We sell and service spraying equipment for growers and contract sprayers, through dealers who also do the repairs. Our customers want to treat wet, steep and tall crops that a tractor can't enter, so we need an agricultural spraying drone.

1. It carries 50 litres (50 kg) of spray liquid on each flight.
2. With a full tank, its greatest thrust is at least 1.5 times its weight, for gusts and quick stops.
3. One charge covers a flight of 6 minutes that starts with a full tank.
4. The total flow can be set in flight from 2 to 20 litres a minute. Drop size is set separately; fine drops are needed only up to 4 litres a minute.
5. Without tools, it packs into a floor area of 1.5 by 1.2 m for transport.
6. Two people can lift it into a pickup: no more than 50 kg, tank empty and batteries out.
7. One person changes the batteries without tools in under a minute, and lifts no more than 8 kg at a time.
8. The tank can be filled from either side, and comes off without tools for washing.
9. It survives a 2 g landing with a full tank on rough ground, sliding included.
10. It works in pesticide mist, rain and dust, and is hosed down every day.
11. It detects obstacles ahead from 50 m and holds its height over the crop, in dust and spray too.
12. Dealers replace blades, arms and worn pump parts with ordinary hand tools.
13. We expect to sell 8,000 a year.

**Design reasoning**

**Decisions**

1. **Weight sets the thrust.** The allowance is 46 kg with batteries, or 96 kg (942 N) with liquid. The parts and wires now add up to about 54 kg, an estimate still to be weighed, so I also check at 104 kg. That needs 1.5 × 1,020 = 1,530 N. Each rotor gives 441 N at its peak, 1,764 N in all.

2. **Four large rotors.** They measure 1,397 mm. In loaded hover each lifts 235 N, which takes 1.86 kW ideally and about 2.65 kW at 70 per cent efficiency.
   - Rotors of 1,016 mm would need 1397/1016 times as much power. At 104 kg, 6 minutes would then use nearly all of the batteries' energy.
   - Six rotors could survive the loss of one. Two more arms with rotors add roughly 9 kg, which puts the two-person lift at its limit.
   - The motors stand on a 2,080 mm diagonal, so neighbours are 1,471 mm apart. Their lean leaves about 55 mm between the tips of the front pair, and of the rear pair.

3. **Direct drive.** Hover takes 2,650 W / 204 rad/s = 13 N m at 1,950 rpm; the motor is rated at 14.5. At 104 kg hover takes 14.1. Peak thrust takes 13 × 441/235 = 24 N m, which is all of the motor's short-term peak. A gearbox would add a wearing part in the dust. The shaft runs in two sealed 6003 bearings; the lower takes the lift and the upper floats on a wave spring.

4. **Moulded blades that fold.** At eight blades a drone, 64,000 a year rule out laying them up by hand. They are glass-filled nylon, 14 mm thick at the eye. One shot that thick would leave voids, so a spar is moulded first and the blade over it. At 2,600 rpm a 0.30 kg blade pulls about 7 kN on its 12 mm bush: 7,000 / (12 × 14) = 42 MPa. Each pair teeters 6 degrees on an 8 mm pin.

5. **Arms that swing level.** An arm that dropped about a level pin would reach about 610 mm down from a height of 540 mm. So the pin stands upright.
   - The open arm lies in a half shell, which shares the 441 N × 0.51 m = 225 N m of peak thrust with the pin.
   - A sprung latch under the thumb holds it open. The motors lean 4 degrees round their arms, so that thrust presses the fold against its stop and helps to yaw.
   - The tubes are 50 × 1.5 mm 6061-T6. At the root the stub sees 441 × 720 / 2,691 mm³ = 118 MPa, against a yield of about 240. The notches at its screw holes and at the arm tube's 26 mm wire holes, and fatigue there, still have to be worked out.

6. **Two decks as flanges.** The decks are 3.04 mm sheet, 84 mm apart on channel beams. At an arm's root, 344 N m over 87 mm puts 4 kN into each deck, through two 6 mm spring pins. Wiring lies between the decks.

7. **Tank, pumps and legs in one module.** A tank built into the frame would have to be washed among the flight electronics. This one is located under the frame by two of its four pins and hangs on two toggle latches of 2,500 N each. At full thrust liquid and module, about 58 kg, pull 58 × 9.81 × 1.87 = 1,060 N. With the batteries out, one plug and two push-in hoses part by hand. The frame then has no legs, so two folding trestles with rubber tops, 1.2 m long and 0.75 m high, come with every drone. Two people lift the frame, about 41 - 8 = 33 kg, and lay its open arms on them, 0.5 m out on each side. The motors stand 0.735 m out, so it takes 33 × 0.5 / 0.235 = 70 kg on one of them to tip the frame. The tank is polyethylene with a 3 mm wall and a filler neck on each side.

8. **Drop size apart from flow.** In a pressure nozzle flow follows the root of pressure, so a 10 to 1 range needs 100 to 1 in pressure, and the drops change with it. Two 66 mm spinning discs set drop size by speed instead.
   - A disc needs mass flow × speed × radius²: 0.183 × 398 × 0.033² = 0.08 N m at 11 litres a minute and 3,800 rpm. That is its motor's rating. The 10 litres asked of each disc take 0.072; whether the rest covers the drag of the lip seal has to be measured. At 16,000 rpm the rated torque allows 2.6 litres.
   - Peristaltic pumps keep pesticide off gears and seals. At about 20 ml a turn and 560 rpm each gives 11 litres a minute. Pumping at 2 bar takes 0.2 × 20,000 / 2π = 0.64 N m of the rated 2.1; the rest is for squeezing the tube.

9. **Two batteries.** One pack would weigh about 13 kg. Two of about 6.7 kg, 962 Wh each, drop into a bay in the tail, onto funnelled sockets, and a leaf catch snaps over each. Hover takes 4 × 62 A × 48.1 V = 11.9 kW, so 6 minutes use 1.2 of 1.92 kWh, or about 1.35 at 104 kg.

10. **Legs hardened after bending.** The 30 × 1.5 mm tube is bent to R50, which stretches its outside by 30 / 100 = 30 per cent. Only annealed 6061 takes that, and it yields at 55 MPa. Heat treatment after bending brings it to 240 MPa.

11. **Wires inside the arms.** Supply cables, data cable and, at the rear, the spray hose run through the tubes, with slack at the fold. Each speed controller sits on its arm in a sealed, finned case, so the phase leads stay short. The motor feeds have no fuse of their own, as a blown fuse would stop a rotor; only the packs' fuse links, 250 A each, protect them. A short in one feed can blow both links and stop all four rotors; how to prevent that, and whether the links open before the wires burn, must be settled before release.

**Bought parts**

Stators, magnets, bearings, cells, pump and disc motors, valves, radars, cameras, antennas, toggle latches, hoses, connectors, fasteners and the trestles.

**Making, at 8,000 a year**

- Decks: stamped in one stroke, then tapped.
- Beams, arm roots, motor mounts, battery shells: extruded, so each keeps one section along its length; seats are bored where tubes are bonded.
- Hinges, latches, motor bases and bells, controller cases: die cast with draft; bearing and tube seats are machined.
- Rotor hubs and blade yokes: forged 6061, milled and reamed.
- Covers, saddles, pump housings, blades: injection moulded.
- Tank: rotomoulded, because a blown parison can't reach both necks.
- Seals: die cut from foam or rubber.

**Assembly**

1. Join beams and arm roots to the lower deck; fit busbars, cable hub and battery sockets.
2. Bond in the stub tubes with their hinge bodies.
3. Build each arm with its motor, add the nozzle at the rear, and pin it on.
4. Draw in the looms, fit the nose, close the controllers and fit the tip guards.
5. Add battery bay, tail cover, upper deck, handles, flight computer and head cover.
6. Build the spray module and latch it on.
7. Fit propellers, then batteries.

For service, a blade comes off with one M8 bolt and nut. A front arm comes off once its pin is out and the plugs at its controller are parted; a rear arm also needs its nozzle's cables and hose drawn out of the frame. A pump's cover faces down, so its tube is changed in place.

**Check against the brief**

1. 50 litres: to be measured; by calculation the tank holds about that, with little room to spare.
2. Thrust: met by calculation, 1.87 times the weight at 96 kg and 1.7 at 104; to be tested.
3. Six minutes: met by calculation, with about a quarter left at 104 kg once pumps and electronics are counted; to be flown, with aged cells too.
4. Flow: 22 litres a minute by calculation, with fine drops up to 5.2; both ends of the range are to be tested. Finest drops and full flow can't be had together.
5. Packed size: estimated at 1.33 by 1.0 m; to be measured.
6. Lift: estimated at 41 kg; to be weighed.
7. Batteries: tool-free, about 6.7 kg each; the time is to be tested.
8. Tank: met; the frame then lies on its two trestles.
9. Landing: to be tested. I estimate 135 MPa in a leg's bend at 2 g while sliding, against 240.
10. Mist and washing: to be tested. The cable hub and busbars have no case of their own, and the side beams' cable ducts are open at the tail; these must be sealed first.
11. Obstacles: the forward radar is rated for 1.5 to 80 m, and a second one looks down; both to be tested in spray.
12. Repairs: met for blades, pumps and front arms. A rear arm falls short, as its nozzle's cables must lose their plug before they can be drawn out. They need plugs at the controller, where the others part; room for these has to be found, and the exchange is then to be tested.
13. Volume: the processes suit it; not costed.

Weak spots:
- The cast hinge body falls short. It reaches an estimated 141 MPa at peak thrust, against a yield of 160, and should stay below 160 / 1.5 = 107 MPa. It must be thickened, which adds some weight to each arm; where the metal can go, clear of the latch and the folding arm, has to be worked out. The first castings must then be proof loaded.
- The drone is about 8 kg over its mass allowance, which leaves the motors little margin in loaded hover. Each battery then gives the motors 13,500 W / 48.1 V / 2 = 140 A, but its cable lugs are rated for 130. Larger lugs must go in, and the mass must come down or the motors grow.
- The blades are estimated free of flutter to 3,500 rpm, but none has been spun. That must be done beyond 2,600 rpm, and the eye's 42 MPa checked against creep and fatigue of wet nylon.
- The loss of one rotor brings the drone down. The flight computer must therefore refuse to take off outside a mapped area cleared of people, or to leave it; how far a falling drone carries, and so how wide the clear edge must be, has to be worked out.

The model that follows shows the drone without its trestles, and doesn't have the thicker hinge, the nozzle plugs, the larger battery lugs and the seals for cable hub, busbars and ducts yet. No drone should go to a customer before all these are ready, the mass or the motors are put right, the danger of a short in a motor feed is settled, the trestles are in the box, and the flight limit is in the flight computer with the width of its clear edge.

design.py (build123d, millimetres) builds the pieces and their assembly, and ends with product, the parts list, where each made piece names the folder of its shop programs. Its other words: bodies: what moves as one, the first standing still; joins: how the copies of a body hold; joints: a tree, each at 0 in the pose drawn; flexible: thin and springy; stops: copies that meet at the end of a range; followers: pushed along until they touch; springs: their two ends; cables: drawn only; order: each copy with the way it comes from, and how far; show: about six seconds of the product at work; tube: a soft hose that may be pinched shut; limbs: a latch, tab or flap that bends as part of its piece; carries: the load of its use; yearly: how many are made in a year; spec: the ratings, loads, sizes and flows of such a product; drives: what moves each axis; tools: tool points with their payload; balances: it walks, flies, swims or balances; harnesses: wires and cables with their ends, holds and runs, cut to length. Part 1 of 5:

FILE: design.py
"""Spraying quadcopter with a 50 litre tank. +x is its right side, +y its nose."""

import math
from collections import defaultdict, namedtuple
from contextlib import contextmanager

from build123d import *


X, Y, Z = Vector(1, 0, 0), Vector(0, 1, 0), Vector(0, 0, 1)
SIDES = (1, -1)
Bore = namedtuple("Bore", "at along d depth kind", defaults=["drill"])  # kind: drill, flat, ream or tap; depth: of the full diameter or the thread
PITCH = {3: 0.5, 4: 0.7, 5: 0.8, 6: 1, 8: 1.25, 10: 1.5, 12: 1}
RIVET_HOLE, SLEEVE = 4.1, (6.4, 10)  # blind rivets of 4; bore and outside of the sleeves on M6 bolts
LARGE_WASHER = (6.4, 18, 1.6)  # ISO 7093
WALL, ROUND, DRAFT, PIN_DRAFT = 2.5, 1.2, 1, 0.6  # of mouldings; round: of their inside corners
SHEET = 3.04  # decks and brackets

# Arms. Stations are measured from the aircraft's axis; x runs along the arm.
ARM_Z, TUBE_D, TUBE_WALL, SOCKET_D = 540, 50, 1.5, 50.1
STUB_START, ROOT_END, CAP_X, FOLD_AT, MOTOR_AT = 250, 320, (291, 347), 530, 1040
ROOT_W, ROOT_WAIST, ROOT_R, ROOT_SCREWS, CAP_SCREW = 70, 60, 15, (247, 302), (280, 14)
ROOT_PINS, ROOT_PIN_D, ROOT_PIN_L = (235, 286), 6, 12  # spring pins carry the arm's 4 kN of shear into each deck
EXTRUDED_BORE = 49.2  # the tubes' seats before they are bored
AERIAL_AT = 270
Arm = namedtuple("Arm", "name heading hand spin teeter")  # hand: 1 folds and spins anticlockwise; spin, teeter: as it stands
ARMS = [Arm("front right", 45, -1, 74, 0), Arm("front left", 135, 1, 70, -4), Arm("rear left", 225, -1, 10, 0), Arm("rear right", 315, 1, 90, 0)]
CANT = 4  # each motor leans round its arm: its thrust then helps to yaw, and presses the fold on its stop

# Centre frame
FRAME_H, FRAME_X, FRAME_Y = 84, 158, 220
FLOOR_Z, ROOF_Z = ARM_Z - FRAME_H / 2, ARM_Z + FRAME_H / 2
BELLY_Z, DECK_Z = FLOOR_Z - SHEET, ROOF_Z + SHEET
BEAM_W, BEAM_WEB, BEAM_FLANGE, BEAM_LINE = 26, 3, 6, 15  # line: of its screws, from the web's back
BEAM_X, CROSS_HALF, BULKHEAD_Y = FRAME_X - BEAM_LINE, FRAME_X - BEAM_W - 0.2, -48
SIDE_SCREWS, CROSS_SCREWS = (-180, -30, 70, 200), (-120, 120)
GUSSET_Y, NOTCH_R = 20, 14  # the decks carry the rear arms' moment round the batteries' notch
PANEL_Y, PANEL_DEEP, PANEL_FLOOR, PANEL_FIELD, PANEL_FIELDS = (-100, 62), 13, 3, (24, 56), range(-70, 33, 34)  # ribbed panel on each side of the frame
PANEL_SCREWS = [(y, s * 16) for y in (PANEL_FIELDS[0], PANEL_FIELDS[-1]) for s in SIDES]
CLINCH = {4: (5.4, 7.9), 5: (6.4, 8.7)}  # hole and body of the self-clinching nuts
RISER = (113, -62)  # where the hoses pass the lower deck
PAYLOAD_PORT, SENSOR_PORT = (-22, -6), (0, 207)  # cable holes in the lower deck
BUS_Y, BUS_RISE, BUS_L, BUS_W, BUS_T = (48, 96), (10, 24), 110, 40, 5  # plus and minus bar: the minus cables pass high over the plus bar
BUS_LUGS = [(-45, -11), (-45, 11), (45, -11), (45, 11), (-26, 11), (26, 11), (0, -13)]  # arms, packs and hub; the packs' lugs lie wholly on their own bar
BUS_FIX, BUS_EARS = [(-13, 6), (13, 6)], [(-66, 72), (66, 72)]
FUSE_PITCH, LUG_T = 30, 1  # a MIDI fuse leads from the plus bar to the hub's post
FUSE_POST = (0, BUS_Y[0] + BUS_LUGS[6][1] - FUSE_PITCH)
BUS_TOPS = [FLOOR_Z + rise + BUS_T for rise in BUS_RISE]
HUB_Y, HUB_BOARD, HUB_HOLES, HUB_RISE = 159, (160, 64), (75, 27), 8  # cable hub
BOARD_T = 1.6
CASE, CASE_BOARD, CASE_HOLES, CASE_EARS, CASE_RISE = (110, 80), (100, 70), (45, 30), (64, 20), 8  # flight computer and spray hub
HUB_SOCKETS = [(-22, 20, 90), (26, -20, 0), (-26, -20, 180), (22, 20, 90)]  # M12 to IEC 61076-2 for aircraft, pumps and level sensor: place, and heading of the cable
HUB_LID_H, M12_PLUG_RISE, M12_EXIT = 14.5, 4, (30, 0, 18.5)
COMPUTER_Y, BUFFER_H = 80, 15
COVER_ROWS = [(-44, 64, 34, 8), (-8, 79, 38, 26), (36, 93, 42, 52), (80, 99, 45, 68), (126, 99, 49, 64), (182, 95, 53, 48), (240, 84, 54, 31), (296, 66, 48, 14)]  # y, half base, half crown, height
COVER_Y, COVER_SCREWS = (-34, 286), [(50, -42), (102, 170)]
SCOOP, SCOOP_FLOOR = [(58, 138, 8), (125, 96), (125, 310), (52, 310)], [(90, 20), (315, 3)]  # either side of the nose: plan, and floor in (y, z)
COVER_WALL_Y, COVER_SEAL_T, COVER_LIFT = 200, 3, 2  # a cross wall closes the cover ahead of the hatch; its feet limit the squeeze on the seal
HANDLE_X, HANDLE_Y, HANDLE_HALF, HANDLE_H, HANDLE_W, HANDLE_BAR, HANDLE_FOOT = 119, 20, 95, 92, 34, 23, 105
HANDLE_BOSS = (56, 83)
NOSE_Y, NOSE_HALF, NOSE_EAR = 265, 100, 114
RADAR_Y, RADAR_D, RADAR_L, RADAR_SCREWS, RADAR_PORT = 325, 108, 185, (60, 22), 14
POD_Y, POD_TOP, POD, POD_EAR, POD_DRAFT = 338, 484, (140, 70, 74), 80, 3
HOOP_D, HOOP_X, HOOP_BEND = 12, 104, 30
HOOP_PATH = [(HOOP_X, 172, BELLY_Z - HOOP_D / 2), (HOOP_X, 300, BELLY_Z - HOOP_D / 2), (72, 388, 399)]
HOOP_SCREWS = (183, FRAME_Y - BEAM_LINE)

# Batteries and their bay
PACK_X, PACK_Y, PACK_W, PACK_L, PACK_CORNER, PACK_WALL = 64, -192, 120, 178, 16, 1.8
PACK_FOOT, PACK_SEAT, PACK_TOP = 316, 572, 612
PACK_PORT, PACK_ROWS = (48, 77), range(344, 540, 19)
PACK_END_HOLES, PACK_SIDE_HOLES, PACK_HOLE_D = (-36, -16, 16, 36), (-64, -44, 44, 64), (6, 7)
PLUG_Y, PLUG_TAIL, PLUG_SCREW, SOCKET_SCREW, PACK_POSTS, GRIP_SCREW = 112, 5.6, 24.5, 27, (36, 56), 60
CELLS_TOP, BRIDGE_L, BRIDGE_T, SWITCH_AT = PACK_SEAT - 18, 60, 5, (-25, -15)
KEY_AT, KEY_D, RECESS_Z = (24, 34), 16, 11  # the pack's on key lies in the floor of the room for the fingers
BUMPER_D, BUMPER_HOLE = 27, 21
TAPS_AT = (17, -50)  # socket of the balance lead
CELL_PINS = [(23, 56), (-23, -59)]  # plus and minus, offset so that the board fits one way only
BAY_Z, BAY_LUGS, BAY_PLAY = FLOOR_Z + BEAM_FLANGE, (-208, -152), 0.5
CATCH_Y, CATCH_Z, CATCH_SCREW = -289, 514, 9
TAIL_Y, TAIL_FLOOR, TAIL_SCREWS = -312, -299, [(x, z) for x in (88, 108) for z in (490, 553)]  # floor: of its two sunk panels
TAIL_TOP, TAIL_RISE, TAIL_PANEL = 571, 13, (73, 120, 481, 562)
TAIL_HOLD, TAIL_DISH = [(41, 521, 18), (55, 563, 8)], [(34, 478, 10), (43, 526, 5)]  # halves of the hand hold, and of the room for the fingers under it

# Arm hinge, about the fold's station; it folds toward -y
PIVOT_Y, PIN_D, LUG_GAP, HINGE_R, SLEEVE_R = -38, 8, 27, 33, 29
EYE_R, GUSSET_END = 9.5, 44  # the knuckle's eye; gussets run from the lugs along the half shell's rims
GUSSET_FOOT, GUSSET_RELIEF = -30, 9  # where a gusset leaves its lug; outboard of the relief it is thinner, and the sleeve swings past
CAST_PLAY, SEAT_ROUND = 0.3, 2.5  # room on each side of the sleeve and the latch; fillet at the root of the sleeve's seat
FOLD, FOLD_STOP = 140, (18.7, -44.9)  # the post that meets the lugs when the arm is folded
HINGE_START, STUB_END, ARM_START, SLEEVE_END = -84, -42, 5, 78
LATCH_X, LATCH_W, LATCH_PIVOT, LATCH_PIN_D, LATCH_OPEN = 62, 14.6, (28, 32), 4, 12  # the pivot lies below the hook, so that load draws it shut
TOOTH_Y, TOOTH_Z, SPRING_SEAT = -10, 37, 46.5  # the spring's end centres itself in the drill's cone, under the thumb pad
STUB_SCREW, ARM_SCREW, SCREW_BOSS = -66, LATCH_X, -32.5  # screws that pin the bonded tubes
FOLD_PAD, FOLD_PAD_AT = (14, 3), (42, 26.8)  # rubber that keeps the tooth against the latch's hook

# Arm end, about the point where the motor's axis meets the arm's
MOUNT_X, MOUNT_R, MOUNT_TOP, ARM_END = (-70, 42), 27.5, 60, 40
MOTOR_BOLT_X, MOTOR_BOLT_Z, FOOT_HALF = 29, 50, 24.7
EAR_Y, EAR_Z, CLAMP_SCREWS, MOUNT_SLIT, MOUNT_RIVET = 9, -33, (-60, 28), 3.2, 20
MOTOR_D, BASE_Z, BELL_TOP = 146, 72, 128
STATOR_D, STATOR_Z, STATOR_H, STATOR_BORE, STATOR_SCREW = 136, 84, 27, 42, (14, 27)
SHAFT_D, BEARING_D, BEARING_W, BEARING_Z = 17, 35, 10, (56, 106)  # bearings 6003, sealed, clearance C3
BEARING_SEATS, PRELOAD_GAP = (34.99, 35.02), 1  # M6 for the lower ring, which takes the thrust; G6 for the upper, which floats on a wave spring
RING_BORE, RING_Z = 143, (77, 124)
SHAFT_SEAT, BELL_BORE, BELL_SPIGOT = 17, 16.95, 142.92  # j5; pressed on it; bonded in the ring
BEARING_SPACER = (17.2, 21, BEARING_Z[1] - BEARING_Z[0] - BEARING_W)
HUB_SCREW, HUB_FLANGE, HUB_CHEEK, HUB_DRAFT, HUB_PILOT = (17, 9), 6, (14.2, 23.3), 1.5, 22
TEETER_Z, TEETER, YOKE_Z, YOKE_W, JAW, PAD_Z = 174, 6, 150, 28, 4.5, 144
TEETER_GAP, GAP_FLOOR, FORGE_STOCK = YOKE_W + 2.3, YOKE_Z - 2, 1  # milled between the cheeks, for the yoke and its bushes' flanges; stock on the faces that these bear on
BLADE_AT, BLADE_ROOT_T, BLADE_ROOT_R, BLADE_BUSH_D, WASHER_T, WAVE_GAP = 56, 14, 20, 12, 1, 0.7
JAW_GAP = BLADE_ROOT_T + 2 * WASHER_T + WAVE_GAP
BLADE_BUSH, BLADE_WASHER = (8.2, BLADE_BUSH_D, JAW_GAP), (BLADE_BUSH_D + 0.2, 27)  # the bolt clamps the jaws on the bush; a wave washer sets the blade's friction
BLADE_SPRING = (BLADE_BUSH_D + 0.2, 18, 0.2)  # the wave washer's bore, outside and sheet
JAW_Z, BLADE_Z = YOKE_Z + JAW + JAW_GAP / 2, YOKE_Z + JAW + WASHER_T + BLADE_ROOT_T / 2
PROP_D, PROP_PITCH, CONING, BLADE_FOLD = 1397, 381, 3.8, 93  # folded, the tips lie together
BLADE_ROWS = [(22, 32, 13), (40, 35, 12.5), (62, 50, 11), (95, 78, 9.5), (135, 94, 8.5), (200, 94, 8), (290, 84, 7.6), (390, 71, 6.8), (490, 58, 5.5), (570, 47, 4.3), (620, 37, 3.3), (PROP_D / 2 - BLADE_AT, 22, 2.2)]  # from the bolt, chord, thickness
FOIL_TAPER = 0.55  # thins the section toward its tail: with its mass at 41 per cent of the chord the blade is free of flutter to 3500 rpm
SPAR_ROWS, SPAR_ROOT_R, SPAR_T, SKIN, SPAR_STUDS = BLADE_ROWS[:8], 16.5, (2.2, 5.4), 2.7, (3, 5, 7)  # the thick part of the blade is moulded in two shots, so that it is solid without voids
ESC_X, ESC_HALF, ESC_Z, ESC_ROOF, ESC_SCREWS, ESC_SCREW_Y, SADDLE_START = (-222, -74), 35, (30, 63), 55, (-183, -113), 32, -230
ESC_EAR_Y, ESC_EAR_T, STRAP_BOSS, LAMP_L, DRAIN_X = 40.5, 3, 8, 22, -207
ESC_BOARD, ESC_HOLES, ESC_BOARD_Z, ESC_BRIDGE = (138, 62), [(-64, 26), (-64, -26), (-10.5, 0), (46, 26), (46, -26)], 36, 24  # about the case's middle
BULLET_R = 6.4  # the controller's sockets stand on this radius round each wire hole
SEAL_T, SEAL_GAP, PORT_SEAL, PORT_SEAT = 2, 1.4, (24, 32, 4), 33  # foam under the cases' rims, and round the controller's sockets
GAP_PAD, GAP_PAD_FITTED, FET_H = (34, 58, 1.5), 1, 1
NIP = 0.1  # saddle and strap each close this far on the tube before their bosses meet
PORT_BUSH_L = 10
SUPPLY_PORT, PHASE_PORT, MOTOR_PORT, PORT_D = -201, -95, -48, 26  # wire holes in the tube's top
GUARD_W, GUARD_H, GUARD_R, GUARD_Z, GUARD_WALL, GUARD_SCREW = 86, 119, 29, 12, 3, (22.5, 21)
GUARD_FACE = [(90, -52), (95, -35, 9), (81, -20, 24), (84, 44, 30), (101, 60, 9), (99, 76)]  # from the side: lower horn, waist, upper horn
GUARD_RING, GUARD_FLOOR, GUARD_BOSS, GUARD_CREASE = (59, 89), 72, (41, 74), [(81, -30), (89, 27), (83, 54)]
GUARD_RIM, GUARD_SKIRT, GUARD_LIP, BACK_TAPER = (46.5, 49.5), 2, 1, 36  # the rubber's skirt snaps over the rim of its back

# Nozzle rod, about its pivot
ROD_PIVOT, ROD_LEAN, ROD_SWING, CHEEK_SCREW, CHEEK_T = (-16, -78), 7, 89.8, 17, 13  # folded, it lies against the tip guard
ROD_END, FOOT_FLOOR, FOOT_END, INLET_Z, INLET_END, DISC_Z, DISC_D = -178, -204, -227, -215, 30, -240, 66
VALVE_Y, VALVE_TOP = 40, -176
NUT_POCKET = 2.8
ROD_PORT_D = 12  # where the nozzle's cables leave the arm
FEED_X, FEED_DIP, FEED_HOLE, FEED_IN, FEED_OUT = -4, 30, 10.5, (-18, 11), (41, 30)  # the liquid leaves the arm through its lower flank
STUD_END, STUD_SEAL = MOUNT_R + 5.5, 1.15  # an O-ring 7 x 1.5 is squeezed between the hollow stud and the floor of its elbow

# Spray module
TANK_WALL, TANK_EDGE, TANK_ROOF, TANK_MID, TANK_BACK = 3, 22, 415, 78, -38
INSERT_D, INSERT_L, INSERT_FLANGE = 14, 13, (22, 2)
TANK_TOP, RECESS_Y = TANK_ROOF + INSERT_FLANGE[1], TANK_BACK - INSERT_FLANGE[1]  # the faces of the inserts
TANK_FRONT = [(100, 143), (343, 250), (343, 348), (257, TANK_ROOF)]  # half the view from the nose
TANK_PLAN = [(138, TANK_BACK), (151, -122), (270, -122), (343, -85), (343, 243), (270, 278)]
TANK_SIDE = [(-122, 143), (186, 143), (278, 250), (278, 348), (241, TANK_ROOF), (-86, TANK_ROOF), (-122, 348)]
SUMP_FRONT, SUMP_SIDE = [(56, 50), (165, 200)], [(TANK_BACK, 50), (42, 50), (215, 200), (TANK_BACK, 200)]
NECK_AT, NECK_TILT, NECK_D, CAP_D, CAP_H = (277, 460), 20, 108, 120, 26
NECK_LEAD, THREAD_Z, THREAD_H, THREAD_W, CAP_SEAL_T, CAP_RISE = 8, -8, 2, (2.8, 1.6), 2, 1.7  # two starts, a quarter turn to shut
CAP_SEAL_BORE, CAP_SEAL_D = 93, 113  # a liner, squeezed into the cap's skirt behind its lugs
OUTLET_Z, SENSOR_SCREW = 85, 26
LEG_D, LEG_WALL, LEG_TOP, LEG_X, ARCH = 30, 1.5, 442, 205, (228, 179)
LEG_BEND = 50  # bent annealed over a mandrel, then solution treated and aged
LEG_PATH = [(2, 283, LEG_TOP), (218, 283, LEG_TOP), (251, 394, 15), (251, 233, 15), (ARCH[0], 140, ARCH[1]), (ARCH[0], -38, ARCH[1]), (251, -128, 15), (251, -307, 15), (LEG_X, -183, LEG_TOP), (LEG_X, 0, LEG_TOP)]
RAIL_W, RAIL_H, RAIL_WALL, RAIL_Y = 30, 50, 2, (-140, 308)
SADDLE_BOLTS, BOSS_Y, BOSS_PIN_D = (-86, -22), (-120, 165), 14
BOSS_FLOAT, BOSS_WASHER, BOSS_SQUEEZE = 2, (BOSS_PIN_D, 26, 3), 0.4  # the left pins stand in slots; rubber under the frame keeps the hasps taut
LEG_SLEEVE_L, RAIL_SLEEVE_L = 27.5, RAIL_W - 0.1  # bolts clamp through these, and not across the tubes
HANGER, HANGER_T, HANGER_HOLES, HANGER_PITCH = (40, 25, 88), 2, (24, 14), 64  # angles from the rails to the tank's front and back
HASP_Y, HASP_Z, HASP_HOLES, HASP_REACH, HOOK_HOLES = 88, 496, (-13, -44), 29.5, (22, 9)
PUMP_X, PUMP_Y, PUMP_Z, PUMP_FOOT = 56, -100, 180, (24, 40)  # the heads hang side by side under their upright motors; foot: height and half pitch of the bracket's screws
TRACK_R, PUMP_H, PUMP_PORT, PUMP_MID, PUMP_SCREW_R, PUMP_PILOT = 45, 40.5, 52, 23, 20.5, 26
PUMP_LID_SCREWS = [(-35, -35.5), (-35, 35.5), (40, -50), (40, 50)]
HOSE_D, HOSE_BORE, ROLLER_D, ROLLER_R, ROLLER_L = 19, 12.7, 24, 27.7, 25  # the rollers squeeze the tube's two walls by 16 per cent
HOSE_R = TRACK_R - HOSE_D / 2
ELBOW_REACH, ELBOW_RISE = 42, 32  # outlet of each pump
DAMPER_Y, DAMPER_Z, DAMPER_D, DAMPER_L, DAMPER_LUG, SPRAY_HUB_Z = -66, 285, 34, 82, 24, 362


# ---------------------------------------------------------------- sketches and features
CUT, KEEP = Mode.SUBTRACT, Mode.INTERSECT
PLANES = {"x": Plane.YZ, "y": Plane.XZ, "z": Plane.XY}  # a sketch across x is in (y, z), across y in (x, z)


def sin(a):
    return math.sin(math.radians(a))


def cos(a):
    return math.cos(math.radians(a))


def tan(a):
    return math.tan(math.radians(a))


def four(u, v):
    return [(a * u, b * v) for a in SIDES for b in SIDES]


def both(points):
    """The points and their mirror images; in order round an outline."""
    return [*points, *[(-p[0], *p[1:]) for p in reversed(points)]]


def polar(r, count, start=0):
    return [(r * cos(start + 360 * k / count), r * sin(start + 360 * k / count)) for k in range(count)]


def rounded(points):
    """The lines (start, end) and arcs (start, middle, end) of an outline through (u, v) or (u, v, corner radius), anticlockwise."""
    points = list(points)
    if sum(a[0] * b[1] - a[1] * b[0] for a, b in zip(points, points[1:] + points[:1])) < 0:
        points.reverse()
    corners = []
    for before, (u, v, *r), after in zip(points[-1:] + points, points, points[1:] + points[:1]):
        corner = Vector(u, v)
        a, b = (Vector(before[:2]) - corner).normalized(), (Vector(after[:2]) - corner).normalized()
        half = a.get_angle(b) / 2
        corners.append((corner + a * (r[0] / tan(half)), corner + (a + b).normalized() * (r[0] / sin(half) - r[0]), corner + b * (r[0] / tan(half))) if r and r[0] else (corner,))
    return [s for c, d in zip(corners, corners[1:] + corners[:1]) for s in (c, (c[-1], d[0])) if (s[0] - s[-1]).length > 1e-6]


def poly(*points):
    return Face(Wire([Edge.make_line(*s) if len(s) == 2 else Edge.make_three_point_arc(*s) for s in rounded(points)]))


def rect(u0, u1, v0, v1, r=0):
    return poly((u0, v0, r), (u1, v0, r), (u1, v1, r), (u0, v1, r))


def slab(w, h, r=0, at=(0, 0)):
    return rect(at[0] - w / 2, at[0] + w / 2, at[1] - h / 2, at[1] + h / 2, r)


def oblong(w, h, u=0, v=0, r=None):
    """The corners of a slot or a rounded window."""
    return [(u + a, v + b, r or min(w, h) / 2 - 0.1) for a, b in both([(w / 2, -h / 2), (w / 2, h / 2)])]


def circles(d, *centres):
    return Sketch([Face(Wire.make_circle(d / 2, Plane((u, v, 0)))) for u, v in centres or [(0, 0)]])


def merged(*sketches, less=(), within=None, r=0):
    with BuildSketch() as sketch:
        add([f for s in sketches for f in s.faces()])
        if less:
            add([f for s in less for f in s.faces()], mode=CUT)
        if within:
            add(within, mode=KEEP)
        if r:
            fillet(sketch.vertices(), r)
    return sketch.sketch


def shrunk(points, inset):
    with BuildSketch() as sketch:
        add(poly(*points))
        if inset:
            offset(amount=-inset, kind=Kind.INTERSECTION)
    return sketch.sketch


def around(sketch, count, start=0):
    return merged(*[sketch.rotate(Axis.Z, start + 360 * k / count) for k in range(count)])


def prism(axis, sketch, start, end, draft=0):
    """The sketch extruded along an axis; with draft it narrows from start to end."""
    sense = -1 if axis == "y" else 1
    rise, solids = Z * abs(end - start), []
    for face in sketch.faces():
        face = face if face.normal_at().Z > 0 else -face
        solid = Solid.extrude_taper(face, rise, draft) if draft else Solid.extrude(face, rise)
        solid = solid if (end - start) * sense > 0 else solid.mirror(Plane.XY)
        solids.append(solid.moved(PLANES[axis].offset(start * sense).location))
    return solids


def pad(axis, sketch, start, end, draft=0, mode=Mode.ADD):
    add(prism(axis, sketch, start, end, draft), mode=mode)


def pocket(axis, sketch, start, end, draft=0):
    pad(axis, sketch, start, end, draft, CUT)


def cushion(axis, sketch, start, end, draft, r, mode=Mode.ADD):
    """A pad, or with CUT a pocket, whose far edges are rounded."""
    across = Axis((0, 0, 0), {"x": X, "y": Y, "z": Z}[axis] * (end - start))
    add([solid.fillet(r, solid.edges().group_by(across)[-1]) for solid in prism(axis, sketch, start, end, draft)], mode=mode)


def revolved(profile, at=(0, 0, 0), along=Z):
    """A profile of (radius, height) turned about a line."""
    return Solid.revolve(poly(*profile).moved(Plane.XZ.location), 360, Axis.Z).moved(Plane(at, z_dir=along).location)


def turn(profile, at=(0, 0, 0), along=Z, mode=Mode.ADD):
    add(revolved(profile, at, along), mode=mode)


def drill(bores):
    """Drilled, reamed and tapped holes; a tap's core hole runs on three pitches."""
    cutters = []
    for at, along, d, depth, kind in bores:
        r, core = d / 2, (d - PITCH[d]) / 2 if kind == "tap" else d / 2
        floor = [(core, depth), (core, depth + 3 * PITCH[d])] if kind == "tap" else []
        tip = (floor[-1][1] if floor else depth) + (0 if kind == "flat" else 0.6 * core)
        cutters.append(revolved([(0, -0.5), (r, -0.5), (r, depth), *floor, (0, tip)], at, along))
    add(cutters, mode=CUT)


def bent_tube(points, radius, d, bore):
    with BuildPart() as tube:
        with BuildLine():
            path = FilletPolyline(*points, radius=radius)
        with BuildSketch(Plane(points[0], z_dir=Vector(points[1]) - Vector(points[0]))):
            Circle(d / 2)
            Circle(bore / 2, mode=CUT)
        sweep(path=path)
    return tube.part


def round_piece(*profile):
    with BuildPart() as piece:
        turn(profile)
    return piece.part


def ring(bore, d, height):
    return round_piece((bore / 2, 0), (d / 2, 0), (d / 2, height), (bore / 2, height))


def board(outline, holes, d=3.2):
    with BuildPart() as bare:
        pad("z", merged(outline, less=[circles(d, *holes)]), 0, BOARD_T)
    return bare.part


# ---------------------------------------------------------------- centre frame
def on_arm(station, across=0):
    """A point of the front right arm, in plan."""
    return (station - across) * cos(45), (station + across) * cos(45)


DECK_SCREWS = both([(BEAM_X, y) for y in SIDE_SCREWS]) + [(x, y) for x in CROSS_SCREWS for y in (BULKHEAD_Y + BEAM_LINE, FRAME_Y - BEAM_LINE)] + four(*on_arm(ROOT_SCREWS[0]))
TUBE_SCREWS = four(*on_arm(ROOT_SCREWS[1]))
DECK_PINS = [p for station in ROOT_PINS for p in four(*on_arm(station))]
HUB_POSTS = [(x, HUB_Y + y) for x, y in four(*HUB_HOLES)]
BUFFERS = [(x, COMPUTER_Y + y) for x, y in four(*CASE_EARS)]
HANDLE_FEET = [(x, HANDLE_Y + y) for x, y in four(HANDLE_X, HANDLE_FOOT)]
HANDLE_POST = HANDLE_Y + HANDLE_HALF - HANDLE_BAR / 2
LOWER_DECK_BORES = [Bore((*p, SHEET), -Z, 3, SHEET + 2, "tap") for p in HUB_POSTS + BUS_EARS]
UPPER_DECK_BORES = [Bore((*p, SHEET), -Z, 3, SHEET + 2, "tap") for p in both(COVER_SCREWS)]


def deck_outline(notch):
    """Both decks reach out over the flat crowns of the four arm roots; notch is half the cut-out for the batteries."""
    w = ROOT_W / 2 - ROOT_R
    ear = [(*on_arm(ROOT_END, -w), 8), (*on_arm(ROOT_END, w), 8), (FRAME_X, FRAME_X + w / cos(45), 4), (FRAME_X, FRAME_Y, 3)]
    rear = [(x, -y, r) for x, y, r in [*ear[::-1], (*on_arm(CAP_X[0] - 4, -w), 4), (*on_arm(CAP_X[0] - 4, -ROOT_W / 2 - 8), 10)]]
    return both([*notch, *rear, (FRAME_X, GUSSET_Y, 30), (FRAME_X, FRAME_X - w / cos(45), 20), *ear])


def lower_deck_blank():
    seat = BOSS_PIN_D + 0.4
    holes = [(5.5, DECK_SCREWS + TUBE_SCREWS), (ROOT_PIN_D, DECK_PINS), (4.5, both([(BEAM_X, y) for y in BAY_LUGS] + [(HOOP_X, HOOP_SCREWS[1])])),
             (seat, [(BEAM_X, BOSS_Y[1])]), (20, [PAYLOAD_PORT, *both([RISER])]), (14, [SENSOR_PORT]), (CLINCH[4][0], both([(HOOP_X, HOOP_SCREWS[0])]))]
    slots = [oblong(seat, seat + BOSS_FLOAT, BEAM_X, BOSS_Y[0]), *[oblong(seat + 2 * BOSS_FLOAT, seat + BOSS_FLOAT, -BEAM_X, y) for y in BOSS_Y]]
    return deck_outline([(129, -97, NOTCH_R), (129, -FRAME_Y, 3)]), holes, slots


def upper_deck_blank():
    holes = [(5.5, DECK_SCREWS + TUBE_SCREWS), (ROOT_PIN_D, DECK_PINS), (9, both([on_arm(AERIAL_AT), (HANDLE_X, HANDLE_POST)])), (CLINCH[4][0], BUFFERS), (CLINCH[5][0], HANDLE_FEET)]
    hatch = both([(53, 29, 10), (53, COMPUTER_Y + 34, 10), (82, COMPUTER_Y + 34, 10), (82, 192, 10)])  # over the busbars and the cable hub
    return deck_outline([(98, -54, NOTCH_R), (98, -96, 4), (130, -96, NOTCH_R), (130, -FRAME_Y, 3)]), holes, [hatch]


def plate(blank, bores=(), thickness=SHEET):
    outline, holes, windows = blank
    with BuildPart() as sheet:
        pad("z", merged(poly(*outline), less=[circles(d, *at) for d, at in holes] + [poly(*w) for w in windows]), 0, thickness)
        if bores:
            drill(bores)
    return sheet.part


def make_lower_deck():
    return plate(lower_deck_blank(), LOWER_DECK_BORES)


def make_upper_deck():
    return plate(upper_deck_blank(), UPPER_DECK_BORES)


def beam_section():
    """A channel with its web's back on y = 0; its hollow is the cable duct."""
    half = [(0, FRAME_H / 2, 1), (BEAM_W, FRAME_H / 2, 1), (BEAM_W, FRAME_H / 2 - BEAM_FLANGE, 2), (BEAM_WEB, FRAME_H / 2 - BEAM_FLANGE, 1)]
    return poly(*half, *[(y, -z, r) for y, z, r in reversed(half)])


def flange_bores(stations, d, kind="drill", sides=SIDES, line=BEAM_LINE):
    return [Bore((x, line, s * FRAME_H / 2), Z * -s, d, BEAM_FLANGE + 2, kind) for x in stations for s in sides]


def web_bores(points, d, kind="drill"):
    return [Bore((x, 0, z), Y, d, BEAM_WEB + 2, kind) for x, z in points]


HASP_PITCH = HASP_HOLES[0] - HASP_HOLES[1]
SOCKET_SCREWS = [s * PACK_X + k * SOCKET_SCREW for s in SIDES for k in SIDES]
SIDE_BEAM_BORES = (flange_bores(SIDE_SCREWS, 5, "tap") + flange_bores(BAY_LUGS, 4.5) + flange_bores(BOSS_Y, BOSS_PIN_D + 2 * BOSS_FLOAT)
                   + web_bores(both([(FRAME_X - 2, 0)]), 48, "flat") + web_bores([(HASP_Y, k * HASP_PITCH) for k in (-1, 0, 1)], CLINCH[4][0]) + web_bores(PANEL_SCREWS, 4, "tap"))
REAR_BEAM_BORES = (flange_bores(CROSS_SCREWS, 5, "tap") + flange_bores([s * COVER_SCREWS[0][0] for s in SIDES], 4.2, "drill", [1], COVER_SCREWS[0][1] - BULKHEAD_Y)
                   + web_bores(both([(PACK_X, 0)]), 40, "flat") + web_bores([(x, 0) for x in SOCKET_SCREWS], CLINCH[4][0]))
FRONT_BEAM_BORES = (flange_bores(CROSS_SCREWS, 5, "tap") + flange_bores((-HOOP_X, HOOP_X), 4, "tap", [-1]) + flange_bores([0], 14, "drill", [-1], FRAME_Y - SENSOR_PORT[1])
                    + web_bores([(0, RADAR_PORT)], 16) + web_bores(both([(NOSE_EAR, 0)]), CLINCH[5][0]))


def beam(half, bores):
    with BuildPart() as channel:
        pad("x", beam_section(), -half, half)
        drill(bores)
    return channel.part


def make_side_beam():
    return beam(FRAME_Y, SIDE_BEAM_BORES)


def make_rear_beam():
    return beam(CROSS_HALF, REAR_BEAM_BORES)


def make_front_beam():
    return beam(CROSS_HALF, FRONT_BEAM_BORES)


BEAM_PLUG_T = 5


def beam_plug_blank():
    deep, half = BEAM_W - BEAM_WEB, FRAME_H / 2 - BEAM_FLANGE
    return [(0, -half, 1), (deep, -half, 1), (deep, half, 1), (0, half, 1)], [], []


def make_beam_plug():  # keeps rain out of the side beam's front end
    return plate(beam_plug_blank(), thickness=BEAM_PLUG_T)


def side_panel_form(inset):
    """A rounded pillow with four sunk fields, which leave upright ribs between them."""
    half, (wide, high) = FRAME_H / 2 - 0.5 - inset, PANEL_FIELD
    with BuildPart() as form:
        cushion("y", rect(PANEL_Y[0] + inset, PANEL_Y[1] - inset, -half, half, 14 - inset), 0, inset - PANEL_DEEP, 3, 9 - inset)
        cushion("y", merged(*[slab(wide + 2 * inset, high + 2 * inset, 6 + inset, (y, 0)) for y in PANEL_FIELDS]), -PANEL_DEEP, WALL if inset else -PANEL_FLOOR, 10, ROUND, CUT)
        fillet([e for rim in form.faces().sort_by(Axis.Y)[0].inner_wires() for e in rim.edges()], ROUND + WALL - inset)
    return form.part


def make_side_panel():
    with BuildPart() as panel:
        add(side_panel_form(0))
        add(side_panel_form(WALL), mode=CUT)
        pocket("y", circles(4.5, *PANEL_SCREWS), 0, -PANEL_FLOOR)
    return panel.part


def root_section():
    """Two rounded bands, and between them a sunk waist with a rib, round the tube's seat; four voids lighten the bands."""
    w, h, waist = ROOT_W / 2, FRAME_H / 2, ROOT_WAIST / 2
    quarter = [(w - 1, 2, 1.5), (waist, 4, 1), (waist, 21.5, 1), (w, 24, 2), (w, h, ROOT_R)]
    void = poly((6, h - 2.2, 1.5), (w - 2.4, h - 2.2, ROOT_R - 2.4), (w - 2.4, 25.5, 1), (waist - 2.4, 23, 2), (waist - 2.4, 18.5, 1), (20, 18.5, 1), (13.5, 25.2, 20), (6, 27, 1.5))
    return merged(poly(*both([(y, -z, r) for y, z, r in quarter[::-1]] + quarter)), less=[circles(EXTRUDED_BORE), around(void, 2), around(void.mirror(Plane.YZ), 2)])


ROOT_START = FRAME_X / cos(45)
ROOT_BORES = ([Bore((x, 0, s * FRAME_H / 2), Z * -s, d, 20, "tap") for x, d in ((ROOT_SCREWS[0], 5), (AERIAL_AT, 8), (ROOT_SCREWS[1], 5)) for s in SIDES]
              + [Bore((x, 0, s * FRAME_H / 2), Z * -s, ROOT_PIN_D, ROOT_PIN_L - 2) for x in ROOT_PINS for s in SIDES]
              + [Bore((CAP_SCREW[0], s * ROOT_WAIST / 2, z), Y * -s, 4, 13, "tap") for s, z in four(1, CAP_SCREW[1])])


def make_arm_root():
    with BuildPart() as root:
        pad("x", root_section(), ROOT_START - ROOT_W, ROOT_END)
        pocket("z", poly((ROOT_START - 80, -80), (ROOT_START + 80, 80), (ROOT_START - 80, 80)), -FRAME_H, FRAME_H)  # mitred to the side beam
        turn(socket_profile(ROOT_END, STUB_START), along=X, mode=CUT)
        drill(ROOT_BORES)
    return root.part


CAP_PLAY, CAP_BEZEL, TONGUE_FACE = 0.5, ROOT_W / 2 + 4.8, ROOT_WAIST / 2 + 3
CAP_NOTCH = [(x, s * (ROOT_W / 2 - ROOT_R + 0.3 + (ROOT_END - x) * tan(3.5)), r) for s in SIDES for x, r in ((CAP_X[0] - 1, 0), (ROOT_END + 0.3, 8))[::s]]  # for the decks' ears
ROOT_CAP_BORES = [Bore((CAP_SCREW[0], s * TONGUE_FACE, z), Y * -s, 4.2, 4) for s, z in four(1, CAP_SCREW[1])]


def root_cap_form(inset):
    grow = CAP_PLAY + WALL - inset
    with BuildPart() as form:
        cushion("x", slab(ROOT_W + 2 * grow, FRAME_H + 2 * grow, ROOT_R + grow), CAP_X[0], CAP_X[1] - 3 - inset, PIN_DRAFT, ROOT_R + 1.5 - inset)
    return form.part


def make_root_cap(drilled=True):
    """A domed sleeve over the root's end, with an oval panel a side; its four tongues are screwed into the root's waist."""
    (rim, end), (screw, up) = CAP_X, CAP_SCREW
    lean = (end - screw) * tan(PIN_DRAFT)
    inner = ROOT_WAIST / 2 - (end - ROOT_END) * tan(PIN_DRAFT)
    with BuildPart() as room:
        add(root_cap_form(WALL))
        for s, z in four(1, up):
            pocket("x", rect(s * inner, s * (TONGUE_FACE + lean), z - 6, z + 6), end, rim, PIN_DRAFT)
            pocket("x", rect(s * (inner + 1), s * ROOT_W, z - 1.4, z + 1.4), end, rim, PIN_DRAFT)
    with BuildPart() as cap:
        add(root_cap_form(0))
        pad("x", circles(TUBE_D + 7), end - 7, end, 4)
        for s in SIDES:
            pad("y", rect(rim, rim + 38, -33, 33, 13), s * ROOT_W / 2, s * CAP_BEZEL, 3)
            pocket("y", rect(rim + 3.5, rim + 34.5, -29.5, 29.5, 10), s * CAP_BEZEL, s * (CAP_BEZEL - 2.6), 10)
        add(room.part, mode=CUT)
        pocket("x", circles(TUBE_D + 0.8), end, end - 9, DRAFT)
        pocket("z", poly(*CAP_NOTCH), -FRAME_H, FRAME_H)
        for s, z in four(1, up):
            with BuildPart():
                pad("x", rect(s * inner, s * (TONGUE_FACE + lean), z - 6, z + 6), end, screw - 6, PIN_DRAFT)
                pocket("x", slab(2 * ROOT_W, FRAME_H), rim, end)
        if drilled:
            drill(ROOT_CAP_BORES)
    return cap.part


def tube(start, end, bores):
    with BuildPart() as length:
        pad("x", merged(circles(TUBE_D), less=[circles(TUBE_D - 2 * TUBE_WALL)]), start, end)
        drill(bores)
    return length.part


STUB_BORES = ([Bore((x, 0, s * TUBE_D / 2), Z * -s, d, 4) for x, d in ((AERIAL_AT, 7), (ROOT_SCREWS[1], 5.2)) for s in SIDES]
              + [Bore((FOLD_AT + STUB_SCREW, -TUBE_D / 2, 0), Y, 5.2, 4)])


def make_stub_tube():
    return tube(STUB_START, FOLD_AT + STUB_END, STUB_BORES)


def make_bus_insulator():
    middle, wide = sum(BUS_Y) / 2, BUS_Y[1] - BUS_Y[0] + BUS_W
    post = BUS_RISE[0] + BUS_T
    with BuildPart() as base:
        pad("z", merged(slab(BUS_L, wide, 4, (0, middle)), slab(2 * BUS_EARS[1][0] + 14, 16, 5, (0, middle)), rect(-8, 8, FUSE_POST[1] - 8, middle, 7)), 0, WALL)
        for at, rise in zip(BUS_Y, BUS_RISE):
            fixings = [(x, y + at) for x, y in BUS_FIX]
            pad("z", slab(BUS_L, BUS_W, 4, (0, at)), WALL, rise, DRAFT)
            cushion("z", slab(BUS_L - 5, BUS_W - 5, 2, (0, at)), rise, WALL, DRAFT, ROUND, CUT)
            pad("z", circles(8, *fixings), WALL, rise, DRAFT)
            pocket("z", circles(2.9, *fixings), rise, 1.5, PIN_DRAFT)
        pad("z", slab(BUS_L - 6, 2.8, 0, (0, middle)), WALL, BUS_RISE[1] + BUS_T, PIN_DRAFT)  # fence between the poles
        pad("z", circles(12, FUSE_POST), WALL, post, DRAFT)
        pocket("z", circles(6, FUSE_POST), post, WALL, 0.5)  # for a brass insert M5
        pocket("z", circles(3.4, *BUS_EARS), 0, WALL)
    return base.part


BUSBAR_BORES = [Bore((*p, BUS_T), -Z, 5, BUS_T + 2, "tap") for p in BUS_LUGS] + [Bore((*p, BUS_T), -Z, 4, BUS_T + 1) for p in BUS_FIX]


def make_busbar():
    with BuildPart() as bar:
        pad("z", slab(BUS_L, BUS_W), 0, BUS_T)
        drill(BUSBAR_BORES)
    return bar.part


def make_cable_hub_board():
    return board(slab(*HUB_BOARD, 3), four(*HUB_HOLES))


def make_flight_computer_board():
    return board(slab(*CASE_BOARD, 3), four(*CASE_HOLES))


def make_spray_hub_board():
    return board(slab(*CASE_BOARD, 2), four(*CASE_HOLES))


CASE_RIM = CASE_RISE + BOARD_T


def make_case_tray():
    with BuildPart() as tray:
        pad("z", slab(*CASE, 6), CASE_RIM, 0, DRAFT)
        for s in SIDES:
            pad("z", slab(2 * CASE_EARS[0] + 16, 16, 6, (0, s * CASE_EARS[1])), 0, WALL)
        cushion("z", slab(CASE[0] - 2 * WALL, CASE[1] - 2 * WALL, 3.5), CASE_RIM, WALL, DRAFT, ROUND, CUT)
        pad("z", circles(6.5, *four(*CASE_HOLES)), WALL, CASE_RISE, DRAFT)
        pocket("z", circles(2.3, *four(*CASE_HOLES)), CASE_RISE, 1)
        pocket("z", circles(4.5, *four(*CASE_EARS)), 0, WALL)
    return tray.part


CASE_WINDOW = both([(38, -1), (37, 12, 2)])


def make_case_lid():
    high = 17
    with BuildPart() as lid:
        pad("z", slab(*CASE, 6), 0, high, 2)
        pocket("z", slab(CASE[0] - 4, CASE[1] - 4, 4), 0, high - 2, 2)
        pocket("y", poly(*CASE_WINDOW), -CASE[1], CASE[1])  # the plugs pass here
        for at in four(*CASE_HOLES):
            turn([(0, 0), (3.5, 0), (5, 3), (5.5, high - 1), (0, high - 1)], (*at, 0))
            turn([(0, 0), (1.6, 0), (1.8, 4.5), (3.1, 4.5), (3.7, high), (0, high)], (*at, 0), mode=CUT)
        pad("z", merged(*[slab(2.4, 64, 0, (x, 0)) for x in range(-32, 33, 8)]), high, high + 6, 3)  # cooling fins
    return lid.part


HUB_LID_Z = CASE_RIM + SEAL_GAP
HUB_FACE = HUB_LID_Z + HUB_LID_H


def make_spray_hub_lid():  # its screws stand outside the seal
    ears, foot = four(*CASE_EARS), WALL - HUB_LID_Z
    with BuildPart() as lid:
        pad("z", slab(*CASE, 6), 0, HUB_LID_H, DRAFT)
        for s in SIDES:
            pad("z", slab(2 * CASE_EARS[0] + 14, 14, 6, (0, s * CASE_EARS[1])), 0, WALL)
        pad("z", circles(9.5, *ears), 0, foot, DRAFT)
        cushion("z", slab(CASE[0] - 2 * WALL, CASE[1] - 2 * WALL, 3.5), 0, HUB_LID_H - WALL, DRAFT, ROUND, CUT)
        pocket("z", circles(4.7, *ears), foot, WALL, PIN_DRAFT)
        pocket("z", circles(12.4, *[p[:2] for p in HUB_SOCKETS]), HUB_LID_H - WALL, HUB_LID_H)
    return lid.part


def canopy(inset):
    """The head cover's form, or the room in it: a crown with sloping shoulders that falls to tail and nose, and a scoop on each side of the nose."""
    with BuildPart() as scoop:
        pad("z", shrunk(SCOOP, -inset), 80, 0, 4)
        pad("x", poly(*[(y, z - inset) for y, z in SCOOP_FLOOR], *[(y, 80) for y, _ in SCOOP_FLOOR[::-1]]), 0, 140, mode=KEEP)
    with BuildPart() as form:
        sections = []
        for before, (y, base, crown, high), after in zip(COVER_ROWS[:1] + COVER_ROWS, COVER_ROWS, COVER_ROWS[1:] + COVER_ROWS[-1:]):
            drop = inset * math.hypot(1, (after[3] - before[3]) / (after[0] - before[0]))
            half = [(base - inset + 1, -12), (base - inset - 0.04 * high, 0.42 * high - 0.6 * drop, 9 - inset), (crown - 0.3 * inset, high - drop, 30 - inset)]
            sections.append(poly(*both(half)).face().moved(Plane.XZ.offset(-y).location))
        loft(sections)
        rear, front = COVER_Y[0] + inset, COVER_Y[1] - inset
        pad("x", poly((rear, -inset), (front, -inset), (front - 50, 90), (rear + 22, 90)), -120, 120, mode=KEEP)
        add([scoop.part, scoop.part.mirror(Plane.YZ)], mode=CUT)
    return form.part


def make_head_cover():
    seam = merged(poly(*both([(38, 132, 12), (33, 268, 10)])), less=[poly(*both([(36.5, 133.5, 10.5), (31.5, 266.5, 8.5)]))])
    with BuildPart() as room:
        add(canopy(WALL))
        pocket("z", slab(240, 3, 0, (0, COVER_WALL_Y)), 45, -3, PIN_DRAFT)
    with BuildPart() as marks:  # the seam is blind, so that no spray gets in
        pad("z", seam, 70, 12)
        add(canopy(0.8), mode=CUT)
    with BuildPart() as cover:
        add(canopy(0))
        for s in SIDES:
            (x, y), (x1, y1) = COVER_SCREWS
            pad("z", merged(slab(16, 24, 5, (s * x, y + 5)), slab(24, 16, 5, (s * (x1 - 5), y1))), 0, WALL)
        pad("z", circles(7, *both(COVER_SCREWS)), 0, -COVER_LIFT, 2)
        pocket("z", circles(3.6, *both(COVER_SCREWS)), WALL, -COVER_LIFT, PIN_DRAFT)
        add([room.part, marks.part], mode=CUT)
    return cover.part


def cover_seal_blank():
    rear, front = COVER_Y[0], COVER_WALL_Y
    rim = [(base, y) for y, base, *_ in COVER_ROWS if rear < y < front]
    outer, inner = ([(x + grow, y) for x, y in rim] for grow in (2.8, -6))
    return both([(70, rear - 3, 3), *outer, (95, front + 4, 3)]), [], [both([(64, rear + 6, 2), *inner, (86, front - 4, 2)])]


def make_cover_seal():
    return plate(cover_seal_blank(), thickness=COVER_SEAL_T)


def handle_outline(inset):
    out, top, bar = HANDLE_HALF - inset, HANDLE_H - inset, HANDLE_BAR - 2 * inset
    outer = both([(out, -10), (out, 62 - 0.4 * inset, 16 - inset), (72 - 0.5 * inset, top, 16 - inset)])
    inner = both([(out - bar, -10), (out - bar, 54 + 0.4 * inset, 6 + inset), (61 + 0.5 * inset, top - bar, 6 + inset)])
    return poly(*outer, *reversed(inner))

def make_handle_half():
    deep, (y, z) = HANDLE_W / 2, HANDLE_BOSS
    with BuildPart() as half:
        pad("x", handle_outline(0), 0, deep, 2)
        fillet(half.edges().group_by(Axis.X)[-1], 4)
        for s in SIDES:
            pad("x", rect(s * (HANDLE_HALF - 3), s * (HANDLE_FOOT + 7), -5, 4), 0, deep - 5, PIN_DRAFT)
        cushion("x", handle_outline(WALL), 0, deep - WALL, 2, 1, CUT)
        pocket("y", poly((0, 0), (20, 20 * tan(PIN_DRAFT)), (20, -20), (0, -20)), -150, 150)
        pad("x", circles(8, (y, z)), deep - 2, 0, DRAFT)
        pad("x", rect(-y - 6, 6 - y, z - 6, z + 7.5, 3), deep - 2, 0, DRAFT)
        pocket("x", circles(2.9, (y, z)), 0, 13, PIN_DRAFT)
        pocket("x", circles(7.6, (-y, z)), deep, 3, DRAFT)
        pocket("x", circles(3.8, (-y, z)), 0, 3)
        pocket("z", circles(5.5, (0, HANDLE_FOOT), (0, -HANDLE_FOOT)), 0, 4)
    return half.part


def make_nose():
    long, high = NOSE_Y - FRAME_Y, FRAME_H + 5
    with BuildPart() as nose:
        pad("y", slab(2 * NOSE_HALF, high, 10), 0, long, 2)
        fillet(nose.edges().group_by(Axis.Y)[-1], 4)
        pad("y", slab(2 * NOSE_EAR + 20, 34, 9), 0, 3)
        cushion("y", slab(2 * NOSE_HALF - 6, high - 6, 7), 0, long - 3, 2, ROUND, CUT)
        pocket("y", merged(circles(4.5, *four(*RADAR_SCREWS)), circles(16, (0, RADAR_PORT))), long - 3, long)
        pocket("y", circles(5.5, *both([(NOSE_EAR, 0)])), 0, 3)
    return nose.part


POD_CAMERA = Pos(0, POD[1] / 2 - 3, 0) * Rot(-POD_DRAFT, 0, 0) * Pos(0, 0, -30) * Rot(90, 0, 0)  # on the inside of the front wall
POD_BORES = [Bore((POD_CAMERA * Pos(x, 0, -3)).position, Plane(POD_CAMERA).z_dir, d, 4) for x, d in ((-12, 3.4), (0, 15), (12, 3.4))]
POD_DOWN_CAMERA, POD_RADAR, POD_NOTCH = -42, 22, both([(9, 1), (8, -19, 6)])


def make_sensor_pod(drilled=True):
    wide, long, high = POD
    with BuildPart() as room:
        pad("z", slab(wide - 6, long - 6, 11), 0, 3 - high, POD_DRAFT)
        fillet(room.edges().group_by(Axis.Z)[0], 4)
    with BuildPart() as pod:
        pad("z", slab(wide, long, 14), 0, -high, POD_DRAFT)
        fillet(pod.edges().group_by(Axis.Z)[0], 7)
        pad("z", slab(2 * POD_EAR + 16, 22, 7, (0, RADAR_Y - POD_Y)), 0, -3)
        add(room.part, mode=CUT)
        pocket("z", circles(5.5, *both([(POD_EAR, RADAR_Y - POD_Y)])), 0, -3)
        pocket("y", poly(*POD_NOTCH), -long, -long / 2 + 6)  # cable notch
        screws = [(POD_DOWN_CAMERA + s * 12, 0) for s in SIDES] + [(POD_RADAR + s * 30, 0) for s in SIDES]
        pocket("z", merged(circles(15, (POD_DOWN_CAMERA, 0)), slab(48, 36, 4, (POD_RADAR, 0)), circles(3.4, *screws)), -high, 3 - high)
        if drilled:
            drill(POD_BORES)
    return pod.part


HOOP_BORES = [Bore((s * HOOP_X, y, BELLY_Z), -Z, 4.5, HOOP_D + 1) for s in SIDES for y in HOOP_SCREWS]


def make_guard_hoop():
    with BuildPart() as hoop:
        add(bent_tube(both(HOOP_PATH), HOOP_BEND, HOOP_D, HOOP_D - 3))
        drill(HOOP_BORES)
    return hoop.part


HOOP_CORE_D, HOOP_CORE_Y = 8.73, (HOOP_PATH[0][1], FRAME_Y + 5)
HOOP_CORE_BORES = [Bore((0, y, HOOP_CORE_D / 2), -Z, 4.5, HOOP_D) for y in HOOP_SCREWS]


def make_hoop_core():  # the hoop's screws clamp through it
    with BuildPart() as core:
        pad("y", circles(HOOP_CORE_D), *HOOP_CORE_Y)
        drill(HOOP_CORE_BORES)
    return core.part


# ---------------------------------------------------------------- batteries and their bay
def pack_outline(grow=0, at=(0, 0), r=3):
    w, l, c = PACK_W / 2 + grow, PACK_L / 2 + grow, PACK_CORNER + 0.6 * grow
    return poly(*[(at[0] + x, at[1] + y, r) for x, y in both([(w - c, -l), (w, c - l), (w, l - c), (w - c, l)])])


BAY_REAR = PACK_Y - PACK_L / 2 - BAY_PLAY - 3.4
CATCH_SCREWS = both([(PACK_X + s * CATCH_SCREW, CATCH_Z) for s in SIDES])


def make_battery_bay():
    half, low = PACK_X + PACK_W / 2 + BAY_PLAY + 3.4, 470
    lugs = both([(BEAM_X, y) for y in BAY_LUGS])
    with BuildPart() as bay:
        for end in (PACK_SEAT, low):
            pad("z", rect(-half, half, BAY_REAR, 2 * PACK_Y - BAY_REAR, 14), BAY_Z, end, 0.6)
            for s in SIDES:
                inner, outer, rear, front = s * 2, s * (half - 3.4), BAY_REAR + 3.4, 2 * PACK_Y - BAY_REAR - 3.4
                pocket("z", poly((inner, rear, 1.5), (outer, rear, 10.6), (outer, front, 10.6), (inner, front, 1.5)), BAY_Z, end, -0.6)
            pad("z", merged(*[slab(2 * (PACK_X - BAY_PLAY) - PACK_W, 3.4, 0, (0, PACK_Y + s * 54)) for s in SIDES]), BAY_Z, end, 0.6)  # ribs that guide the packs' inner sides
        for s in SIDES:
            pad("z", rect(s * (half - 1.5), s * (BEAM_X + 8), BAY_LUGS[0] - 10, BAY_LUGS[1] + 10), BAY_Z, BAY_Z + 3)
            pad("z", merged(*[rect(s * (half - 1.5), s * (BEAM_X - 3), y - 1.2, y + 1.2) for y in BAY_LUGS]), BAY_Z, BAY_Z + 12, DRAFT)
        pad("z", circles(9.5, *lugs), BAY_Z, BAY_Z + 14, DRAFT)
        pocket("z", circles(3.5, *lugs), BAY_Z, BAY_Z + 14, PIN_DRAFT)
        for points, face, deep in ((CATCH_SCREWS, CATCH_Y, 9), (both(TAIL_SCREWS), TAIL_FLOOR + WALL, 12)):
            pad("y", circles(8, *points), BAY_REAR + 1.5, face, DRAFT)
            pocket("y", circles(2.9, *points), face, face + deep, PIN_DRAFT)
    return bay.part


def make_battery_catch():
    """A leaf whose barb snaps over the rim of the battery's head. Its back is y = 0."""
    hook = PACK_SEAT + 3.2 - CATCH_Z
    with BuildPart() as catch:
        pad("y", poly(*both([(16, -8, 3), (16, hook), (27, hook, 1), (19, hook + 23, 4)])), 0, -WALL)
        with BuildPart():
            pad("x", poly((0, hook), (5.5, hook + 0.1), (5.5, hook + 1), (0, hook + 11)), -12, 12)
            pad("y", merged(*[slab(2.6, 40, 0, (x, hook)) for x in range(-10, 11, 5)]), 0, 6, DRAFT, KEEP)
        pocket("y", circles(3.8, *both([(CATCH_SCREW, 0)])), 0, -WALL)
    return catch.part


def tail_plan(inset, proud=0):
    wide, front, back = FRAME_X + 3 - inset, -140, TAIL_Y + inset - proud
    return poly(*both([(wide - (front - back) * tan(3), back, 30 - inset), (wide, front)]))


TAIL_SIDE = [(TAIL_Y - 20, 466), (-262, 461, 60), (-165, 430), (-165, BELLY_Z - 4.5), (-FRAME_Y - 1, BELLY_Z - 1), (-FRAME_Y - 1, 610), (TAIL_Y - 20, 610)]
TAIL_GATE = (FRAME_X + 1.5, TAIL_SIDE[2][0] - 1, 460)
TAIL_MOUTH = [(129, CATCH_Y - 8, 10), (138, -140)]


def tail_hull(inset):
    """The plain wrap, whose rounded top rises toward the deck."""
    top = TAIL_TOP - inset / cos(TAIL_RISE)
    with BuildPart() as hull:
        pad("z", tail_plan(inset), 400, 640)
        pad("x", poly((TAIL_Y, 400), (-130, 400), (-130, top + (-130 - TAIL_Y) * tan(TAIL_RISE)), (TAIL_Y, top)), -200, 200, mode=KEEP)
        fillet(hull.faces().sort_by(Axis.Z)[-1].edges().sort_by(Axis.Y)[:-1], 6 - inset)
    return hull.part


def tail_form(inset):
    """The wrap with a bead along its foot, a deep panel on each side, and a hand hold that stands out over a dish."""
    face, (x0, x1, z0, z1), (low, high) = TAIL_Y + inset, TAIL_PANEL, (p[1] for p in TAIL_DISH)
    with BuildPart() as form:
        add(tail_hull(inset))
        with BuildPart():
            pad("z", tail_plan(inset, 3.5), 400, 500)
            pad("x", poly((face - 4, 400), (face + 32, 400), (face + 32, 482 - inset / 2), (face, 478 - inset / 2), (face - 4, 473 - inset / 2)), -200, 200, mode=KEEP)
        with BuildPart(mode=CUT):
            pad("y", shrunk(both(TAIL_DISH), -inset), TAIL_Y, face + 17, 10)
            pad("x", poly((face - 1, low), (face + 16, high + 3), (face - 1, high + 3)), -60, 60, mode=KEEP)
        with BuildPart():
            cushion("y", shrunk(both(TAIL_HOLD), inset - 2), TAIL_Y + 20, face - 14, 6, 4 - inset)
            cushion("y", shrunk(both(TAIL_HOLD), 7.5 - inset), face - 14, face - 10, 0, 0.4 + inset, CUT)
        for s in SIDES:
            cushion("y", rect(s * (x0 - inset), s * (x1 + inset), z0 - inset, z1 + inset, 6 + inset), TAIL_Y, TAIL_FLOOR + inset, 5, 1.5 + inset, CUT)
        fillet(form.faces().sort_by_distance((x0 - 10, face, z0))[0].inner_wires().edges(), 1)
    return form.part


def make_tail_cover():
    with BuildPart() as tail:
        add(tail_form(0))
        pad("x", poly(*TAIL_SIDE), -TAIL_GATE[0], TAIL_GATE[0], mode=KEEP)
        add(tail_form(WALL), mode=CUT)
        pocket("z", poly(*both(TAIL_MOUTH)), TAIL_TOP - 2, 620)
        pocket("y", circles(3.8, *both(TAIL_SCREWS)), TAIL_FLOOR, TAIL_FLOOR + WALL)
    return tail.part


def shell_section():
    room = merged(pack_outline(-PACK_WALL, r=0), less=[circles(9, *four(*PACK_PORT))], r=0.8)
    flutes = [slab(1.2, 3, 0.4, at) for at in four(PACK_W / 2, 26)] + [slab(3, 1.2, 0.4, at) for at in four(7, PACK_L / 2)]
    return merged(pack_outline(), less=[room, *flutes])


SHELL_Z = PACK_FOOT + 6
SHELL_BORES = ([Bore((x, s * PACK_L / 2, z), Y * -s, PACK_HOLE_D[0], PACK_WALL + 0.5) for s in SIDES for x in PACK_END_HOLES for z in PACK_ROWS]
               + [Bore((s * PACK_W / 2, y, z), X * -s, PACK_HOLE_D[1], PACK_WALL + 0.5) for s in SIDES for y in PACK_SIDE_HOLES for z in PACK_ROWS]
               + [Bore((*p, z), way, 4, 11, "tap") for z, way in ((SHELL_Z, Z), (PACK_SEAT, -Z)) for p in four(*PACK_PORT)])


def make_battery_shell():
    with BuildPart() as shell:
        pad("z", shell_section(), SHELL_Z, PACK_SEAT)
        drill(SHELL_BORES)  # cooling water reaches the sealed cells through these
    return shell.part


def make_battery_foot():
    seat, w, l, c = SHELL_Z - PACK_FOOT, PACK_W / 2, PACK_L / 2, PACK_CORNER - 0.3
    with BuildPart() as foot:
        pad("z", slab(PACK_W, PACK_L, 10), seat, 0, 3)
        pocket("z", slab(PACK_W - 2 * WALL, PACK_L - 2 * WALL, 7.5), 0, seat - WALL, 3)
        for a, b in four(1, 1):  # a bumper on each corner of the shell
            pad("z", poly((a * (w - c), b * l, 1.8), (a * w, b * l, 11), (a * w, b * (l - c), 1.8)), seat, seat + 28, 2)
        pocket("z", merged(circles(4.5, *four(*PACK_PORT)), *[slab(60, 8, 3, (0, y)) for y in (-45, -15, 15, 45)]), 0, seat)  # screws and drains
    return foot.part


def head_plan(inset):
    w, l, nose = PACK_W / 2 + 1 - inset, PACK_L / 2 + 1 - inset, PLUG_Y + 19 - inset
    return poly(*both([(w, -l, 14 - inset), (w, l, 14 - inset), (30 - inset, l, 3 + inset), (30 - inset, nose, 8 - inset)]))


PLUG_SCREWS, PLUG_FLANGE = both([(PLUG_SCREW, PLUG_Y)]), 2


def plug_notches(grow):
    """The plug's flange is screwed against their floors, which take the force of mating."""
    return merged(*[slab(23 + 2 * grow, 8.4 + 2 * grow, 3 + grow, (s * (PLUG_SCREW + 7.5), PLUG_Y)) for s in SIDES])
